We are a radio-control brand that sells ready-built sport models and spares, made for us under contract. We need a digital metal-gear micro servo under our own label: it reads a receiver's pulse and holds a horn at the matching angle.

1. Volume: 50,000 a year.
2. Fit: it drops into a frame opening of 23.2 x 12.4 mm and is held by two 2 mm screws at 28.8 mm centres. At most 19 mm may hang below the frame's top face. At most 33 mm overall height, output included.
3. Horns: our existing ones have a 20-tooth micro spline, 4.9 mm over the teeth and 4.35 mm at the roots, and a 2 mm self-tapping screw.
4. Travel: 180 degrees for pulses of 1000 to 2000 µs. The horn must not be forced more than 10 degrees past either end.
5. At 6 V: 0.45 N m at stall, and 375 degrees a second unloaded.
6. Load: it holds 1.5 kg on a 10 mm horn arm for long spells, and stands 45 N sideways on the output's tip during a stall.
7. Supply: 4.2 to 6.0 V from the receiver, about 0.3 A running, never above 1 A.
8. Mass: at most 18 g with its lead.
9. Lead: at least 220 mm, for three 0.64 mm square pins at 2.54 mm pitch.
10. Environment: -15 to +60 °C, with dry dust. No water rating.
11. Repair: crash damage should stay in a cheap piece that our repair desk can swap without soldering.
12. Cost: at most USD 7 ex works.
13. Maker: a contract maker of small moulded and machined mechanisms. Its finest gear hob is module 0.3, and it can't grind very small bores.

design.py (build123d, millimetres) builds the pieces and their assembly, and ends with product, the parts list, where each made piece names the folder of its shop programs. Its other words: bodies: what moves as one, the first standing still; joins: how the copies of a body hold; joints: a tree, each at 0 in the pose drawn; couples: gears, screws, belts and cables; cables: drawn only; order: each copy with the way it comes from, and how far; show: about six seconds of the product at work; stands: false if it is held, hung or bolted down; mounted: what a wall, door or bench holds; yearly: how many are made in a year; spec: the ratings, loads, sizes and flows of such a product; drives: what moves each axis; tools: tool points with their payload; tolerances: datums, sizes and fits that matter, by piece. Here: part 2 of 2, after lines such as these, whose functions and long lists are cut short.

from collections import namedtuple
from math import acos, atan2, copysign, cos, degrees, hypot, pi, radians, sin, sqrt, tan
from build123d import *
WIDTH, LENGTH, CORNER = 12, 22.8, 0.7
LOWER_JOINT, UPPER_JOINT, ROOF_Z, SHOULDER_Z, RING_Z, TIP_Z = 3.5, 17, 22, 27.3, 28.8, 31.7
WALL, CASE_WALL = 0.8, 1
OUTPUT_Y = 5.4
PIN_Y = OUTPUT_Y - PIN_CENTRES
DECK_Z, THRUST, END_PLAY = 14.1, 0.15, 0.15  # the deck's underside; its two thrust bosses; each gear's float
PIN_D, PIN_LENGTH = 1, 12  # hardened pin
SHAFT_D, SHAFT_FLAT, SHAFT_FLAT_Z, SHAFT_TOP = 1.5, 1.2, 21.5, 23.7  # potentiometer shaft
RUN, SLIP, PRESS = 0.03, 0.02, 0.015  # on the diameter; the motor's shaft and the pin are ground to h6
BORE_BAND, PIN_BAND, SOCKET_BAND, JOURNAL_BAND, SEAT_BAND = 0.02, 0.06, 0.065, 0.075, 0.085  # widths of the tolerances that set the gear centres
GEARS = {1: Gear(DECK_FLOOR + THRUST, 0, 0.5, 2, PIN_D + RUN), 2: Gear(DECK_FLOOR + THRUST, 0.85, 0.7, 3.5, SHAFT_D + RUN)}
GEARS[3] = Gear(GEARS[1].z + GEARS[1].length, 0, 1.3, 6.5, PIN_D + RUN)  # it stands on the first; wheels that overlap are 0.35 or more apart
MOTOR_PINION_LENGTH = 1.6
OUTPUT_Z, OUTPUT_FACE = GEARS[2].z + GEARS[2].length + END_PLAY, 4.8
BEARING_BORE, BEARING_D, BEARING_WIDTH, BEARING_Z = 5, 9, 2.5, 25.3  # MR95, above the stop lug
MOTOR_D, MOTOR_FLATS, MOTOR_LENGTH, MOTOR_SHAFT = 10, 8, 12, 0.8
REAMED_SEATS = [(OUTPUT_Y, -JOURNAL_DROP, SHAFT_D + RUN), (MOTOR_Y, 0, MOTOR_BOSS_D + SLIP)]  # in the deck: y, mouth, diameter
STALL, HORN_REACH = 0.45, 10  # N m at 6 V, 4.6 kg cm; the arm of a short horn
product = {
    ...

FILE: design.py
    "mounted": ["Top cover-1"],  # by its two tabs
    "spec": {"grams": 16.2, "volts": 6, "watts": 1.8, "celsius": [-15, 60],  # the mass is with the lead; the power is at 300 mA running, and 5.4 W at stall
             "loads": [{"joint": "output", "newton_metres": STALL}, {"on": "Output gear-1", "newtons": 1000 * STALL / HORN_REACH, "way": [1, 0, 0], "at": [0, OUTPUT_Y, TIP_Z]}]},
    "tolerances": {
        "Gear deck": {"datums": [[0, PIN_Y, 0], [PIN_D / 2, PIN_Y, WALL / 2]], "features": [
            *[{"at": [0, y, WALL / 2], "d": d, "size": "H8", "position": 0.04} for y, _, d in REAMED_SEATS],
            {"at": [0, PIN_Y, WALL / 2], "d": PIN_D, "size": [-PIN_BAND / 2, PIN_BAND / 2]}]},
        "Top cover": {"datums": [[0, LENGTH / 2, 0], [PIN_D / 2, PIN_Y, DECK_Z + PIN_LENGTH - PIN_D - UPPER_JOINT]], "features": [
            {"at": [0, OUTPUT_Y, SHOULDER_Z - UPPER_JOINT], "d": BEARING_D + RUN, "size": [-RUN, SEAT_BAND - RUN], "position": 0.1}]},
        "Output gear": {"features": [
            {"at": [0, 0, (SHAFT_FLAT_Z - OUTPUT_Z) / 2], "d": SHAFT_D + SLIP, "size": [-SLIP, SOCKET_BAND - SLIP]},
            {"at": [0, 0, BEARING_Z + BEARING_WIDTH / 2 - OUTPUT_Z], "d": BEARING_BORE - RUN, "size": [-JOURNAL_BAND, 0]}]},
        **{f"{name} gear": {"features": [{"at": [0, 0, size.length / 2], "d": size.bore, "size": [0, BORE_BAND]}]}
           for name, size in zip(("First", "Second", "Third"), GEARS.values())},
        "Motor pinion": {"features": [{"at": [0, 0, MOTOR_PINION_LENGTH / 2], "d": MOTOR_SHAFT - PRESS, "size": "H6"}]},
    },
}
